To: Product design
Subject: Kick-off, drawer organizer cabinet for small parts

Repair shops, electronics benches and home workshops keep screws, washers and components in mixed tins and lose time searching. We want a bench-top drawer cabinet that sorts them. Plan for 100,000 cabinets a year.

**Capacity**
- At least 25 small drawers, each taking an item 40 mm wide, 25 mm high and 120 mm long, with 0.25 kg of contents.
- At least 8 large drawers, each taking an item 90 x 50 x 120 mm, with 0.8 kg of contents.
- Full drawers may stay full for years.
- Users must be able to recognise the contents with the drawer shut, and to divide a drawer with loose plates.

**Size and mass**
- At most 420 mm wide, 180 mm deep and 480 mm high.
- At most 2.5 kg empty.

**Use**
- One finger opens a full drawer with a level pull of at most 5 N.
- A drawer opens over at least 75% of its length, then stops. It must withstand a 40 N pull at the stop.
- Any drawer can be lifted out without tools and carried to the job.
- A drawer knocked off a 0.9 m bench must not shatter.
- Indoor use, with oily hands and oily parts.

**Placing**
- It stands on a bench, or hangs on a wall from 4 mm pan-head screws with 8 mm heads, which must be tightened from the front.
- One full cabinet can stand on another without sliding off.

Processes and suppliers are open.

## Design

**What the loads add up to**

I size the drawers for 0.3 kg and 1 kg, a little over the brief. At the brief's own loads, 30 small and 9 large drawers hold 30 x 0.25 + 9 x 0.8 = 14.7 kg. With the cabinet's own 2.4 kg, that is about 168 N on the wall. The centre of mass lies about 80 mm from the wall, so with screws 359 mm apart in height the upper pair is pulled outward by 168 x 80 / 359 = 37 N. A 40 N pull on a top drawer at its stop adds about 41 N. That is still modest. The harder matter is plastic that creeps under a load for years, and a frame that has to be light.

**Six columns over three**

If a large drawer is two small columns wide, some partitions run on from top to bottom. That calls for an even number of columns. Five would break the pattern, and seven at a 58.5 mm pitch would make the cabinet 423.5 mm wide, over the limit. Six give 365 mm. Five rows of small drawers at 41.5 mm stand over three rows of large ones at 65.5 mm: 30 and 9 drawers in a height of 436 mm. The heavy drawers sit low.

**A frame that is mostly air**

The 39 drawers weigh about 30 x 23 + 9 x 70 = 1,300 g, which leaves 1.2 kg for the frame. A sheet-steel case with top, base, sides and seven shelves has about 0.67 m² of sheet. Even at 0.4 mm that is 2.1 kg, so steel is out. Plastic with full shelves, partitions and a back, all 2 mm thick, comes to about 1.9 kg, which is also too much.

So most of the drawers run on ledges instead of shelves. Each ledge is 75 mm long, 3 mm thick at the front, and projects 6.5 mm (small) or 10 mm (large) from the partition. The centre of an evenly filled drawer lies about 80 mm behind the cabinet's front face and the ledges end at 85 mm, so it rests stably. Behind a front post 22 mm deep, the partitions are notched away to narrow webs along the ledges. The upper partitions are 3 mm thick at the front and the lower ones 4 mm, because the lower ones also carry load from the upper drawers and must not buckle as they creep.

One full-width shelf, as deep as the ledges and 3 mm thick at the front, separates the two drawer sizes. Three upper partitions end on it over the middle of a large drawer. The back is open but for two upright straps, 25 mm wide and 4 mm thick, which are tied to the shelf. Two rails in each bay of the shelf, 3 mm high, carry the lowest small drawers over these ties. They leave 1.6 mm above the rear of the ties, room for the partitions to sag when the cabinet hangs on a wall.

The side walls are 2 mm thick and sunk about 6 mm inside a border, which acts as a flange. Crossed ribs under the base, 1.6 mm thick and about 14 mm deep, make it stiff in twist, so that on a wall the straps can carry the partitions through it.

**Moulding it in one piece**

At 100,000 a year I choose one injection moulding in black polypropylene (PP) over panels that somebody must assemble. PP stands oil and slides on itself without grease. A core drawn to the rear forms the bays, which open rearward by 0.5 degree a side. The drawers therefore lean slightly inward, which suits a cabinet with no latches.

The straps stand in the core's way. Four blades from the front half of the mould form their front faces and shut against the core at 3 degrees. The draft is reversed in line with them, so the shelf is 1 mm thinner there. Four slides form the side panels, the top tray and the underside. Eight gates sit in shallow dimples in the front border, where their marks do not stand out of the face.

**Stopping a drawer, and letting it out**

A sprung catch on every drawer would be one more thing to wear or snap, 39 times over. Instead, two fixed tabs, 4.5 mm high, hang from the ledges, shelf or top above each bay. The drawer's front wall meets them when shut, so all fronts line up. Its rear wall meets them when open and overlaps them by about 2.3 mm. The strokes are 134 mm (small) and 128 mm (large).

To take a drawer out, the user tips its front up by about 12 degrees, and the rear wall drops under the tabs. The length of the tabs, 7 and 12 mm, sets this angle. The drawer's rim falls by 1.4 mm over its front half. With the upward play and the draft of the bay, this leaves 3.3 mm under the ends of the ledges, room for them to sag. A ramp behind each tab presses the rear wall down, which brakes the drawer and limits its droop.

**The drawers**

At 3,000,000 small and 900,000 large drawers a year, each must leave its mould straight through the open top, with no slides. That asks for 1 degree of draft and a pull lip that is open underneath. Polystyrene would be clearer, but it cracks when dropped and suffers from oils. Clarified PP is slightly milky and tougher.

Walls are 1.1 mm (small) and 1.3 mm (large). The large drawer's floor is 2.4 mm, because it bears hard on the front edge of the base when the drawer is pulled against its stop. Side play is 1.2 mm in all and upward play 0.6 mm at the front. The lip reaches 9 mm forward, is 1.6 mm thick for a finger's full force, and leaves 7.4 mm for a fingertip. A band thickens the top of the rear wall by 0.8 mm where it meets the tabs.

Pairs of ribs with a 1.8 mm gap take dividers: three places in a large drawer, two in a small one. Five fine beads on the small floor help a finger lift flat washers. The gate sits in a dish under the floor. Its mark runs between ledges or rails or, in the bottom row, over a groove 0.8 mm deep in the base.

**Wall, bench and stack**

Each strap has two keyholes, with a 9.5 mm entry and a 4.5 mm slot. They lie behind drawer bays, so with those drawers out a screwdriver reaches the screws from the front. The cabinet stands on six pegs. When stacked, the four corner pegs drop 4 mm into sockets with 0.4 mm of clearance, and the rims carry the weight.

Nothing is bought in; the wall screws are the user's. For assembly, the frame stands on its pegs and the large drawers go in first, then the small ones. Each goes in with its front raised about 15 degrees until the rear wall is behind the tabs, then it is lowered and pushed home.

**Check against the brief**

- Volume: the processes suit it; tooling and piece price are not costed.
- Size: met, 365 x 436 mm, and just over 160 mm deep with the lips.
- Empty mass: met by estimate as modelled, about 2.4 kg. To be worked out again with the thicker partitions and side walls, and with the rollers if the buyer wants them: together they must stay within the 0.1 kg left.
- Drawers: met, 30 and 9. Clear room between the ribs and under the tabs is about 49 x 32 mm (small) and 105 x 55 mm (large), over more than 135 mm of length.
- Dividers: met, with slots of 1.8 mm at three places in a large drawer and two in a small one.
- Contents recognisable through milky PP: to be tested.
- Opening: met, 87% (small) and 84% (large) of the length with the lip.
- Pull of 5 N: missed late in the stroke. A full large drawer starts at 0.3 x 0.87 kg x 9.81 = 2.6 N. Once it overhangs, its rear rim presses up under the ledges and friction grows. A level pull passes 5 N between 75 and 95 mm, depending on how high the finger pulls, and keeps rising steeply to the stop. A full small drawer exceeds 5 N only in about the last 20 mm. The ramps add more. A finger that also carries the front stays under 3 N. Small moulded rollers at the front of each bay and the rear of each drawer should cure it, but add parts and assembly to 39 bays, and a trial bay must show under 5 N right up to the stop. Bought runners are too wide and too heavy. Does the buyer want them, or may the pull pass 5 N late in the stroke?
- 40 N at the stop: missed on a bench, where the cabinet tips; strength to be tested. I estimate 24 MPa in the lip at 50 N, against a yield of about 33. One estimate has a large drawer's floor of 1.3 mm yielding locally from 13 N, where it bears on the front edge of the base. Strength in bending grows with the square of the thickness, so 2.4 mm should hold 13 x (2.4 / 1.3)² = 44 N. That is a narrow margin, and a floor thicker than the walls may warp. First samples must settle both. The small drawer's floor of 1.1 mm has no estimate yet and must be worked out before release. On a bench, a full cabinet tips over its front pegs when a top drawer is pulled at its stop with about 168 x 77 / 417 = 31 N, so there 40 N is missed unless the cabinet is held down. A fixing to the bench is not in the model: does the buyer want one, or need only a cabinet on the wall take the full 40 N?
- Lifting out without tools: met, as tipping the front up by about 12 degrees frees the rear wall from the tabs.
- Drop from 0.9 m: to be tested.
- Oil: met by the choice of PP.
- Full load for years on a bench: to be tested. My estimate leaves the lower partitions only 1.2 times the load before buckling, at 18 kg after creep.
- Full load for years on a wall: to be tested. On rails of 2 mm, two small drawers would have 0.6 mm above the shelf's ties and come to rub above about 13 kg. In proportion, the sag at full load is 0.6 x 14.7 / 13 = 0.7 mm, and the 3 mm rails leave 1.6 mm.
- Wall screws: met, four, tightened from the front.
- Stacking: location is met. Two full cabinets left for years are missed: they hold 29 kg, and at about 18 kg the lower partitions may already buckle and drop the upper cabinet. All partitions must be thicker, as the upper ones bear the stacked cabinet too: worked out, together with the side walls, for two full cabinets after creep, at a cost in mass and drawer width. This also widens the margin on the bench.

The rollers and the thicker partitions and side walls are not in the model that follows. I hold back its release for the partitions, the side walls and the small drawer's floor; the pull and the bench fixing wait for the buyer.

design.py (build123d, millimetres) builds the pieces and their assembly, and ends with product, the parts list, where each made piece names the folder of its shop programs. Its other words: bodies: what moves as one, the first standing still; joints: a tree, each at 0 in the pose drawn; stops: copies that meet at the end of a range; order: each copy with the way it comes from, and how far; show: about six seconds of the product at work; carries: the load of its use; yearly: how many are made in a year; spec: the ratings, loads, sizes and flows of such a product.

FILE: design.py
"""Small-parts cabinet: one moulded frame with 30 small and 9 large clear drawers."""
from collections import namedtuple
from math import atan2, cos, degrees, hypot, radians, sin, tan

from build123d import *


# Frame
WIDTH, DEPTH, HEIGHT = 365, 160, 436
WALL = 2
TOP_T, BASE_T, REAR_RIM = 3, 2.5, 3  # top plate at its front, base plate, and the rear rims of both
DRAFT = 0.5  # of the bays; the ledges fall to the rear by it, so the drawers lean inward
SLOPE = tan(radians(DRAFT))
ENTRY_DRAFT, POCKET_DRAFT, BOSS_DRAFT = 3, 2, 1
POCKET_R, SIDE_DEPTH, TRAY_DEPTH = 1.5, 7, 14  # sunk side panels, top tray and underside
GRID_Y, LEDGE_END = 10, 85  # front and rear ends of partitions, ledges and shelf
COLUMNS, PITCH, BAY_R = 6, 58.5, 1
PARTITION, LEDGE = 3, 3  # thicknesses at the front; the shelf is as thick as a ledge
LOWER_PARTITION = 4  # thicker than the upper ones, against buckling under a lasting load
TRACK = 3  # two rails in each bay of the shelf carry its drawers over the ties of the straps, with room to sag
BASE_Z, SILL_Z, SILL_R, SILL_BLEND = 18, 15.2, 8, 2
RELIEF_W, RELIEF_H = 5, 0.8  # a groove in the base passes the gate's vestige under each bottom drawer
NOTCH_Y, WEB_ROOT, WEB_TIP, WEB_R = 32, 10, 5, 4  # the partitions are cut away from behind
TAB_X, TAB_W = 6.5, 3  # two tabs hang into each drawer: its front wall meets them when shut, its rear wall when open
TAB_H = 4.5
TAIL_H, TAIL_L = 1.5, 15  # a ramp behind each tab presses the rear wall down: it brakes a drawer and limits its droop
STRAP_X, STRAP_W = 1.5 * PITCH, 25
STRAP_T, SHUT_OFF = 4, 3  # the ties of the straps widen to the front by the angle at which the mould shuts
LAND, GROOVE_DRAFT = 1, 1.2  # of the mould's steel round a ledge that stands in line with a tie
CHANNEL = 1  # shelf and top are thinner by this in line with the straps, where their draft is reversed
KEYHOLE_D, KEYHOLE_W, KEYHOLE_L = 9.5, 4.5, 10  # for 4 mm pan-head wall screws
KEYHOLE_Z = (40, 399)
LATTICE_T, LATTICE_PITCH, LATTICE_Y, LATTICE_Z = 1.6, PITCH / 2, 15, 1  # crossed ribs under the base
LATTICE_RIBS, LATTICE_RUN = 17, 6 * LATTICE_PITCH  # ribs each way, and how far each runs to the side
LATTICE_W = 11 * LATTICE_PITCH  # over this width they reach below the rim, and into the tray of a stack
FOOT_X, FOOT_Y, FOOT_D, FOOT_H, FOOT_CHAMFER = 171, 6, 6.6, 4, 0.5
REAR_FOOT_Y, FOOT_BOSS_D, FOOT_BORE, FOOT_BORE_H = 153, 9.8, 4, 12.5
SOCKET_BOSS_D, SOCKET_D, SOCKET_H = 10.5, 7, 10  # the sockets take the corner feet of a cabinet stacked on top
TRAY_RIB_W, TRAY_RIB_H = 1.6, 1.2
DIMPLE_D, DIMPLE_H, DIMPLE_X, DIMPLE_Z = 3.6, 0.6, 178.5, (11, 279, 428.5)
PIP_D, PIP_H, PIP_Z, PAD_D = 1.8, 0.4, (23, 357), 5.2  # pips in the dimples and on the partitions, pads on the shelf

# Drawers
LENGTH = 143
DRAWER_DRAFT, CORNER_R = 1, 2
SIDE_PLAY, TOP_PLAY = 1.2, 0.6  # at the front of a shut drawer
RIM_FALL = 1.4  # over the length of the ledges: room for their ends to sag, and to tip the drawer off the tabs
BAND_T, BAND_H = 0.8, 8  # a band outside the rear wall, where it meets the tabs
GATE_DISH_D, GATE_DISH_H, GATE_DISH_DRAFT = 7, 0.5, 60  # the floor is dished upward round the gate
LIP_L, LIP_H, LIP_FALL, LIP_R = 9, 7.5, 2.5, 5
LIP_T = 1.6  # thicker than the walls, for a finger's full force
RIB_T, RIB_OUT, RIB_PITCH, RIB_DROP = 1.2, 0.8, 3, 14  # pairs of ribs take dividers
BEAD_W, BEAD_H, BEAD_PITCH, BEAD_DRAFT = 0.8, 0.4, 8, 15

# The length of the tabs sets how far a drawer must be tipped up to come out, 12 to 13 degrees
# The floor of a large drawer is thicker than its walls: at the stop it bears on the front edge of the base
Size = namedtuple("Size", "columns rows pitch partition rise floor ledge notch_r tab wall floor_t gate_d dividers spacing beads")
ROOM_W = COLUMNS * PITCH - PARTITION
LARGE = Size(columns=3, rows=3, pitch=(ROOM_W + LOWER_PARTITION) / 3, partition=LOWER_PARTITION, rise=65.5, floor=BASE_Z,
             ledge=12, notch_r=20, tab=12, wall=1.3, floor_t=2.4, gate_d=2, dividers=3, spacing=33, beads=0)
SHELF_Z = BASE_Z + LARGE.rows * LARGE.rise
SMALL = Size(columns=COLUMNS, rows=5, pitch=PITCH, partition=PARTITION, rise=41.5, floor=SHELF_Z + TRACK,
             ledge=8, notch_r=9, tab=7, wall=1.1, floor_t=1.1, gate_d=1.6, dividers=2, spacing=50, beads=5)

CEILING_Z = SMALL.floor + SMALL.rows * SMALL.rise - LEDGE
WALL_LEAN = (TAB_H - TOP_PLAY) * tan(radians(DRAWER_DRAFT))  # of a drawer's end walls, from the rim to the feet of the tabs
CORNERS = [(x, y) for x in (-FOOT_X, FOOT_X) for y in (FOOT_Y, REAR_FOOT_Y)]
FEET = CORNERS + [(0, FOOT_Y), (0, REAR_FOOT_Y)]
KEYHOLES = [(x, z) for x in (-STRAP_X, STRAP_X) for z in KEYHOLE_Z]
GATES = [(x, z) for x in (-DIMPLE_X, DIMPLE_X) for z in DIMPLE_Z] + [(x, DIMPLE_Z[-1]) for x in (-STRAP_X, STRAP_X)]
LOW = (Align.CENTER, Align.MIN)
TRAY_FLOOR = Plane((0, DEPTH / 2, CEILING_Z + TOP_T), x_dir=(-1, 0, 0))
UNDERSIDE = Plane((0, DEPTH / 2, BASE_Z - BASE_T - (DEPTH / 2 - GRID_Y) * SLOPE), x_dir=(1, 0, 0), z_dir=(0, -SLOPE, -1))


def columns(size):
    return [(i - (size.columns - 1) / 2) * size.pitch for i in range(size.columns)]


def floors(size):
    return [size.floor + i * size.rise for i in range(size.rows)]


def bays(size):
    return [(x, z) for z in floors(size) for x in columns(size)]


def flare(y):
    """How far the draft has opened the bays at the depth y."""
    return (y - GRID_Y) * SLOPE


def facing_front(y):
    return Plane.XZ.offset(-y)


def facing_rear(y):
    return Plane((0, y, 0), x_dir=(-1, 0, 0), z_dir=(0, 1, 0))


def tray_pocket(face):
    """The hollow inside the rim of the top or the base, above this face of its plate."""
    with BuildPart() as pocket:
        with BuildSketch(face.offset(TRAY_DEPTH)) as plan:
            with Locations((0, (REAR_RIM - WALL) / 2)):
                Trapezoid(ROOM_W + 2 * flare(DEPTH), DEPTH - WALL - REAR_RIM, 90 - DRAFT)
            fillet(plan.vertices(), 2 * WALL)
        extrude(amount=-TRAY_DEPTH, taper=POCKET_DRAFT)
        fillet(pocket.faces().sort_by(Axis(face.origin, face.z_dir))[0].edges(), POCKET_R)
    return pocket.part


def side_pocket(way):
    """The sunk panel of the right (way = 1) or left (way = -1) side wall."""
    face = Plane((way * (ROOM_W / 2 + WALL + flare(DEPTH / 2)), DEPTH / 2, (HEIGHT + FOOT_H) / 2),
                 x_dir=(0, 0, 1), z_dir=(way, -SLOPE, 0))
    with BuildPart() as pocket:
        with BuildSketch(face.offset(SIDE_DEPTH)):
            RectangleRounded(HEIGHT - FOOT_H - 2 * WALL, DEPTH - 2 * WALL, WALL)
        extrude(amount=-SIDE_DEPTH, taper=POCKET_DRAFT)
        fillet(pocket.faces().sort_by(Axis(face.origin, face.z_dir))[0].edges(), POCKET_R)
    return pocket.part


def wedge(width, height, length, angle=DRAFT, radius=0):
    """A block that starts at the front of the ledges and narrows to the rear by the angle."""
    with BuildPart() as block:
        with BuildSketch(facing_rear(GRID_Y)):
            Rectangle(width, height, align=LOW)
        extrude(amount=length)
        draft(block.faces().filter_by(Axis.Y, reverse=True), facing_rear(GRID_Y), angle)
        if radius:
            fillet(block.edges().group_by(Axis.Y)[1], radius)
    return block.part


def tab(size):
    """A stop with its tail, which runs out into the ledge above."""
    back, end = GRID_Y + size.tab, GRID_Y + size.tab + TAIL_L
    with BuildPart() as stop:
        add(wedge(TAB_W, TAB_H + LEDGE / 2, size.tab + TAIL_L))
        with BuildSketch(Plane.YZ):
            Polygon((back, 0), (end, 0), (end, TAB_H + LEDGE / 4), (back, TAB_H - TAIL_H), align=None)
        extrude(amount=TAB_W, both=True, mode=Mode.SUBTRACT)
    return stop.part


def strap_zones(margin=0):
    """The room in line with the two straps, which widens to the front."""
    run = DEPTH - GRID_Y
    with BuildPart() as zones:
        with BuildSketch(Plane((0, GRID_Y, FOOT_H))):
            with GridLocations(2 * STRAP_X, 0, 2, 1):
                Trapezoid(STRAP_W + 2 * (margin + (run - STRAP_T) * tan(radians(SHUT_OFF))), run, 90 - SHUT_OFF, align=LOW)
        extrude(amount=HEIGHT - FOOT_H)
    return zones.part


def strap_openings():
    """What stays open in front of the straps, below and above the shelf; its draft runs against that of the bays."""
    with BuildPart() as openings:
        for z0, z1 in ((SILL_Z, SHELF_Z - LEDGE), (SHELF_Z - CHANNEL, CEILING_Z + CHANNEL)):
            add(Pos(0, 0, z0) * wedge(WIDTH, z1 - z0, DEPTH - STRAP_T - GRID_Y))
        add(strap_zones(), mode=Mode.INTERSECT)
    return openings.part


def strap_blades():
    """The blades of the mould that form these openings; they are grooved to pass the wide ledges of the large bays."""
    with BuildPart() as blades:
        add(strap_openings())
        with Locations([(x, 0, z - LEDGE - LAND) for x in (-LARGE.pitch / 2, LARGE.pitch / 2) for z in floors(LARGE)[1:]]):
            add(wedge(2 * (LARGE.ledge + LAND), LEDGE + 2 * LAND, DEPTH, -GROOVE_DRAFT), mode=Mode.SUBTRACT)
    return blades.part


def base_rib(length):
    """A drafted rib along x, which reaches up into the base plate."""
    with BuildPart() as rib:
        with BuildSketch(Plane.XY.offset(LATTICE_Z)):
            Rectangle(length, LATTICE_T)
        extrude(amount=BASE_Z - BASE_T)
        draft(rib.faces().filter_by(Axis.Y), Plane.XY.offset(LATTICE_Z), -DRAFT)
    return rib.part


def lattice():
    """Crossed ribs make the base stiff in twist, so that on a wall the straps carry the partitions through it."""
    span = REAR_FOOT_Y - LATTICE_Y
    with BuildPart() as ribs:
        with Locations((0, LATTICE_Y + span / 2)):
            with GridLocations(LATTICE_PITCH, 0, LATTICE_RIBS, 1):
                for way in (1, -1):
                    add(base_rib(hypot(LATTICE_RUN, span)), rotation=(0, 0, way * degrees(atan2(span, LATTICE_RUN))))
            with GridLocations(0, span, 1, 2):
                add(base_rib(WIDTH))
        # From front to rear: between the middle feet, under the partitions and under the straps
        with Locations([(x, DEPTH / 2) for x in (-STRAP_X, -PITCH, 0, PITCH, STRAP_X)]):
            add(base_rib(DEPTH), rotation=(0, 0, 90))
        # Beside each strap, two short ribs tie the rear rim to the nearest crossings
        with Locations([(x, DEPTH) for x in (-STRAP_X, STRAP_X)]):
            with GridLocations(LATTICE_PITCH, 0, 2, 1):
                add(base_rib(2 * (DEPTH - REAR_FOOT_Y) + span * LATTICE_PITCH / LATTICE_RUN), rotation=(0, 0, 90))
    return ribs.part


def notch(size):
    """The outline that is cut from a partition in one bay, about the bay's mid-height."""
    half = (size.rise - LEDGE) / 2
    side = [(NOTCH_Y, half - WEB_ROOT), (LEDGE_END, half - WEB_TIP), (LEDGE_END, half), (LEDGE_END + WALL, half)]
    with BuildSketch() as outline:
        Polygon(*[(y, -z) for y, z in side], *side[::-1], align=None)
        fillet(outline.vertices().group_by(Axis.X)[1].sort_by(Axis.Y)[1:3], WEB_R)
        fillet(outline.vertices().group_by(Axis.X)[0], size.notch_r)
    return outline.sketch


def make_frame():
    with BuildPart() as frame:
        with BuildSketch(Plane.XY.offset(FOOT_H)):
            Rectangle(WIDTH, DEPTH, align=LOW)
        extrude(amount=HEIGHT - FOOT_H)

        # Entry; the round nose of the sill blends into the side borders
        with BuildPart(mode=Mode.SUBTRACT) as entry:
            with BuildSketch(Plane.YZ):
                Rectangle(2 * GRID_Y, CEILING_Z + CHANNEL, align=LOW)
                with Locations((0, SILL_Z)):
                    RectangleRounded(DEPTH, DEPTH, SILL_R, align=(Align.MIN, Align.MAX), mode=Mode.SUBTRACT)
            extrude(amount=ROOM_W / 2, both=True)
            draft(entry.faces().filter_by(Axis.X) + [entry.faces().sort_by(Axis.Z)[-1]], facing_rear(GRID_Y), ENTRY_DRAFT)
            fillet(entry.edges().filter_by(GeomType.LINE, reverse=True), SILL_BLEND)

        # Open back
        with BuildPart(mode=Mode.SUBTRACT):
            with Locations((0, 0, BASE_Z)):
                add(wedge(ROOM_W, CEILING_Z - BASE_Z, DEPTH, -DRAFT, BAY_R))
            split(bisect_by=facing_rear(LEDGE_END))

        length = LEDGE_END - GRID_Y
        for size, deck in ((LARGE, BASE_Z), (SMALL, SHELF_Z)):
            clear = size.rise - LEDGE
            # Bays; those of the lowest row reach down to the base or the shelf
            for z, bottom in zip(floors(size), [deck, *floors(size)[1:]]):
                with Locations([(x, 0, bottom) for x in columns(size)]):
                    add(wedge(size.pitch - size.partition, z + clear - bottom, length, -DRAFT, BAY_R), mode=Mode.SUBTRACT)
            # A slot down each column leaves only ledges
            with Locations([(x, 0, size.floor + size.rise / 2) for x in columns(size)]):
                add(wedge(size.pitch - 2 * size.ledge, (size.rows - 1) * size.rise, length, -DRAFT), mode=Mode.SUBTRACT)
            # Notches in the partitions
            with BuildSketch(Plane.YZ):
                with Locations([(0, z + clear / 2) for z in floors(size)]):
                    add(notch(size))
            extrude(amount=columns(size)[-1], both=True, mode=Mode.SUBTRACT)
            # Tabs
            with Locations([(x, 0, z + clear - TAB_H) for x, z in bays(size)]):
                with GridLocations(size.pitch - 2 * TAB_X, 0, 2, 1):
                    add(tab(size))
        # Rails on the shelf
        with Locations([(x, 0, SHELF_Z - LEDGE / 2) for x in columns(SMALL)]):
            with GridLocations(PITCH - 2 * TAB_X, 0, 2, 1):
                add(wedge(TAB_W, TRACK + LEDGE / 2, length))
        # Grooves in the base, in line with the gates of the drawers
        with Locations([(x, 0, BASE_Z - RELIEF_H) for x in columns(LARGE)]):
            add(wedge(RELIEF_W, 2 * RELIEF_H, DEPTH, -DRAFT), mode=Mode.SUBTRACT)

        # Rear straps with keyholes
        add(strap_zones() - strap_openings())
        add(strap_blades(), mode=Mode.SUBTRACT)
        with BuildSketch(facing_front(DEPTH)):
            with Locations(KEYHOLES):
                Circle(KEYHOLE_D / 2)
        extrude(amount=STRAP_T, taper=BOSS_DRAFT, mode=Mode.SUBTRACT)
        with BuildSketch(facing_front(DEPTH)):
            with Locations([(x, z + KEYHOLE_L / 2) for x, z in KEYHOLES]):
                SlotCenterToCenter(KEYHOLE_L, KEYHOLE_W, rotation=90)
        extrude(amount=STRAP_T, taper=BOSS_DRAFT, mode=Mode.SUBTRACT)

        # Top tray, with a rib over each partition and four stacking sockets
        add(tray_pocket(TRAY_FLOOR), mode=Mode.SUBTRACT)
        with BuildSketch(TRAY_FLOOR):
            with GridLocations(PITCH, 0, SMALL.columns - 1, 1):
                Rectangle(TRAY_RIB_W, DEPTH - WALL)
        extrude(amount=TRAY_RIB_H, taper=POCKET_DRAFT)
        with BuildSketch(Plane.XY.offset(CEILING_Z + TOP_T)):
            with Locations(CORNERS):
                Circle(SOCKET_BOSS_D / 2)
        extrude(amount=HEIGHT - CEILING_Z - TOP_T, taper=BOSS_DRAFT)
        with BuildSketch(Plane.XY.offset(HEIGHT)):
            with Locations(CORNERS):
                Circle(SOCKET_D / 2)
        extrude(amount=-SOCKET_H, taper=BOSS_DRAFT, mode=Mode.SUBTRACT)

        # The hollow underside leaves the sill, the ties of the straps, the bosses of the feet and the lattice
        ribs = lattice()
        with BuildPart(mode=Mode.SUBTRACT):
            add(tray_pocket(UNDERSIDE))
            with BuildSketch(Plane.YZ):
                with Locations((0, SILL_Z - SILL_R)):
                    Rectangle(GRID_Y + WALL, BASE_Z, align=Align.MIN)
                with Locations((WALL, SILL_Z - WALL)):
                    RectangleRounded(DEPTH, BASE_Z, SILL_R - WALL, align=(Align.MIN, Align.MAX), mode=Mode.SUBTRACT)
            extrude(amount=WIDTH / 2, both=True, mode=Mode.SUBTRACT)
            add(Pos(0, 0, SILL_Z - WALL - FOOT_H) * strap_zones(WALL), mode=Mode.SUBTRACT)
            with BuildSketch(Plane.XY.offset(FOOT_H)):
                with Locations(FEET):
                    Circle(FOOT_BOSS_D / 2)
            extrude(amount=BASE_Z, taper=-BOSS_DRAFT, mode=Mode.SUBTRACT)
            add(ribs, mode=Mode.SUBTRACT)
        # The part of the lattice that stands below the rim
        with BuildPart():
            with BuildSketch(Plane((0, LATTICE_Y - LATTICE_T, 0))):
                Rectangle(LATTICE_W, DEPTH - STRAP_T - LATTICE_Y + LATTICE_T, align=LOW)
            extrude(amount=FOOT_H)
            add(ribs, mode=Mode.INTERSECT)

        # Cored feet
        with BuildSketch(Plane.XY.offset(FOOT_H)):
            with Locations(FEET):
                Circle(FOOT_D / 2)
        extrude(amount=-FOOT_H, taper=BOSS_DRAFT)
        chamfer(frame.edges().group_by(Axis.Z)[0], FOOT_CHAMFER)
        with BuildSketch():
            with Locations(FEET):
                Circle(FOOT_BORE / 2)
        extrude(amount=FOOT_BORE_H, taper=BOSS_DRAFT, mode=Mode.SUBTRACT)

        # Sunk side panels
        add([side_pocket(1), side_pocket(-1)], mode=Mode.SUBTRACT)

        # Dimples round the gates in the front border
        with BuildSketch(facing_rear(0)):
            with Locations(GATES):
                Circle(DIMPLE_D / 2)
                Circle(PIP_D / 2, mode=Mode.SUBTRACT)
        extrude(amount=DIMPLE_H, mode=Mode.SUBTRACT)
        # Pips on the partitions, and round pads where three of them end on the shelf
        with BuildSketch(facing_front(GRID_Y)):
            for size, z in zip((LARGE, SMALL), PIP_Z):
                with Locations([(x + size.pitch / 2, z) for x in columns(size)[:-1]]):
                    Circle(PIP_D / 2)
        extrude(amount=PIP_H)
        with BuildSketch(facing_rear(GRID_Y)):
            with Locations([(x, SHELF_Z - LEDGE / 2) for x in columns(LARGE)]):
                Circle(PAD_D / 2)
        extrude(amount=WALL)
    return frame.part


def drawer_size(size):
    """Width at the rim, and height at the front."""
    return size.pitch - size.partition - SIDE_PLAY, size.rise - LEDGE - TOP_PLAY


def tub(size, inset, bottom=0):
    """The drawer's box or, inset by its wall and above its floor, the room inside it. y = 0 is the inner edge of the front rim."""
    width, height = drawer_size(size)
    with BuildPart() as box:
        with BuildSketch(Plane((0, LENGTH / 2 - size.wall, bottom))):
            Rectangle(width - 2 * inset, LENGTH - 2 * inset)
        extrude(amount=height - bottom)
        draft(box.faces().filter_by(Axis.Z, reverse=True), Plane.XY.offset(height), -DRAWER_DRAFT)
        # The round edges of the floor and the round upright corners meet in mitres
        floor_edges, uprights, _ = box.edges().group_by(Axis.Z)
        round_floor = box.part.fillet(CORNER_R - inset, floor_edges)
        fillet(uprights, CORNER_R - inset)
        add(round_floor, mode=Mode.INTERSECT)
    return box.part


def over_rim(size, drop=0):
    """All that lies above the curved roof of the pull lip and the falling rim, lowered by drop."""
    height, far = drawer_size(size)[1] - drop, 2 * LENGTH
    with BuildPart() as above:
        with BuildSketch(Plane.YZ):
            with BuildLine():
                roof = TangentArc((-size.wall, height), (-size.wall - LIP_L, height - LIP_FALL), tangent=(-1, 0))
                Polyline(roof @ 1, (-far, height - LIP_FALL), (-far, far), (far, far), (far, height - RIM_FALL),
                         (LEDGE_END - GRID_Y, height - RIM_FALL), (0, height), roof @ 0)
            make_face()
        extrude(amount=far, both=True)
    return above.part

def make_drawer(size):
    (width, height), wall = drawer_size(size), size.wall
    with BuildPart() as drawer:
        # Pull lip, open underneath for a fingertip
        with BuildSketch(Plane((0, -wall - LIP_L, height))):
            Rectangle(width, LIP_L + 2 * CORNER_R, align=LOW)
        extrude(amount=-LIP_H)
        draft(drawer.faces().filter_by(Axis.Z, reverse=True), Plane.XY.offset(height), -DRAWER_DRAFT)
        fillet(drawer.edges().group_by(Axis.Z)[1].sort_by(Axis.Y)[:2], LIP_R)
        with BuildPart(mode=Mode.SUBTRACT):
            with BuildSketch(Plane((0, LIP_T - wall - LIP_L, height - LIP_H))):
                RectangleRounded(width - 2 * LIP_T, 2 * LIP_L, LIP_R - LIP_T, align=LOW)
            extrude(amount=LIP_H, taper=DRAWER_DRAFT)
            add(over_rim(size, LIP_T), mode=Mode.SUBTRACT)

        add(tub(size, 0))
        add(over_rim(size), mode=Mode.SUBTRACT)

        # Band along the top of the rear wall
        with BuildPart() as band:
            with BuildSketch(Plane((0, LENGTH - wall + BAND_T, height - RIM_FALL))):
                Rectangle(width, 2 * CORNER_R, align=(Align.CENTER, Align.MAX))
            extrude(amount=-BAND_H)
            draft(band.faces().filter_by(Axis.Z, reverse=True), Plane.XY.offset(height), -DRAWER_DRAFT)
            fillet(band.edges().group_by(Axis.Z)[1].sort_by(Axis.Y)[2:], CORNER_R)

        floor = Plane((0, LENGTH / 2 - wall, size.floor_t))
        with BuildPart(mode=Mode.SUBTRACT):
            add(tub(size, wall, size.floor_t))
            # Pairs of divider ribs stay on both side walls
            with BuildSketch(floor):
                with GridLocations(width - 2 * wall, size.spacing, 2, size.dividers):
                    with GridLocations(0, RIB_PITCH, 1, 2):
                        Rectangle(2 * (RIB_OUT + height * tan(radians(DRAWER_DRAFT))), RIB_T)
            extrude(amount=height - RIB_DROP - size.floor_t, taper=DRAFT, mode=Mode.SUBTRACT)
            # Beads on the floor lift flat parts for the finger
            if size.beads:
                with BuildSketch(Plane.XY.offset(size.floor_t)):
                    with GridLocations(BEAD_PITCH, 0, size.beads, 1):
                        Rectangle(BEAD_W, LENGTH, align=LOW)
                extrude(amount=BEAD_H, taper=BEAD_DRAFT, mode=Mode.SUBTRACT)

        # Dish round the gate
        for plane, mode in ((floor, Mode.ADD), (floor.offset(-size.floor_t), Mode.SUBTRACT)):
            with BuildSketch(plane):
                Circle(GATE_DISH_D / 2)
            extrude(amount=GATE_DISH_H, taper=GATE_DISH_DRAFT, mode=mode)
    return drawer.part


def make_small_drawer():
    return make_drawer(SMALL)


def make_large_drawer():
    return make_drawer(LARGE)


def seats(size):
    """Each drawer lies on its ledges, with its front wall against the tabs."""
    forward = WALL_LEAN + (size.rise - LEDGE - TAB_H) * SLOPE
    return [Pos(x, GRID_Y, z) * Rot(-DRAFT, 0, 0) * Pos(0, -forward, 0) for x, z in bays(size)]


if __name__ == "__main__":
    frame, large_drawer, small_drawer = make_frame(), make_large_drawer(), make_small_drawer()
    assembly = Compound(children=[
        Location((0, 0, 0)) * frame,  # Frame-1
        *[seat * large_drawer for seat in seats(LARGE)],  # Large drawer
        *[seat * small_drawer for seat in seats(SMALL)],  # Small drawer
    ])

OUT = Vector(0, -cos(radians(DRAFT)), sin(radians(DRAFT)))
Slide = namedtuple("Slide", "name copy at size")

SLIDES = [Slide(f"{kind} {n}", f"{kind.capitalize()} drawer-{n}", [x, GRID_Y, z], size)
          for kind, size in (("large", LARGE), ("small", SMALL)) for n, (x, z) in enumerate(bays(size), 1)]


def stroke(size):
    """From the front wall against the tabs to the rear wall against them."""
    return round(LENGTH - 2 * (size.wall + WALL_LEAN) - size.tab, 2)


def copies(size):
    return [s.copy for s in SLIDES if s.size == size]


product = {
    "name": "Small-parts cabinet with 39 drawers",
    "yearly": 100000,
    "pieces": {
        "Frame": {"folder": "frame", "material": "PP", "finish": "black plastic"},
        # The drawers are of clarified PP, which is slightly milky
        "Large drawer": {"folder": "large_drawer", "material": "PP", "finish": "clear"},
        "Small drawer": {"folder": "small_drawer", "material": "PP", "finish": "clear"},
    },
    "bodies": {"frame": ["Frame-1"], **{s.name: [s.copy] for s in SLIDES}},
    "joints": [{"name": s.name, "type": "slide", "on": "frame", "moves": s.name, "at": s.at, "axis": list(OUT),
                "range": [0, stroke(s.size)]} for s in SLIDES],
    "stops": [{"joint": s.name, "at": end, "between": [s.copy, "Frame-1"]} for s in SLIDES for end in (0, stroke(s.size))],
    "order": [{"put": ["Frame-1"]}] + [{"put": copies(size), "from": list(OUT), "travel": DEPTH} for size in (LARGE, SMALL)],
    "show": [
        {"move": {"small 21": 110}, "seconds": 1},
        {"move": {"large 5": 110}, "seconds": 1},
        {"move": {"small 21": 0, "small 11": stroke(SMALL), "small 26": 80}, "seconds": 1.2},
        {"move": {"large 5": 0, "large 3": stroke(LARGE)}, "seconds": 1.2},
        {"move": {"small 11": 0, "small 26": 0, "large 3": 0}, "seconds": 1.5},
    ],
    # 1 kg in every large drawer and 0.3 kg in every small one
    "carries": [{"on": copies(size), "newtons": newtons * len(bays(size))} for size, newtons in ((LARGE, 10), (SMALL, 3))],
    "spec": {"size": [WIDTH, DEPTH, HEIGHT], "grams": 2385,
             "loads": [{"joint": name, "newtons": 50} for name in ("large 2", "small 2")]},
}
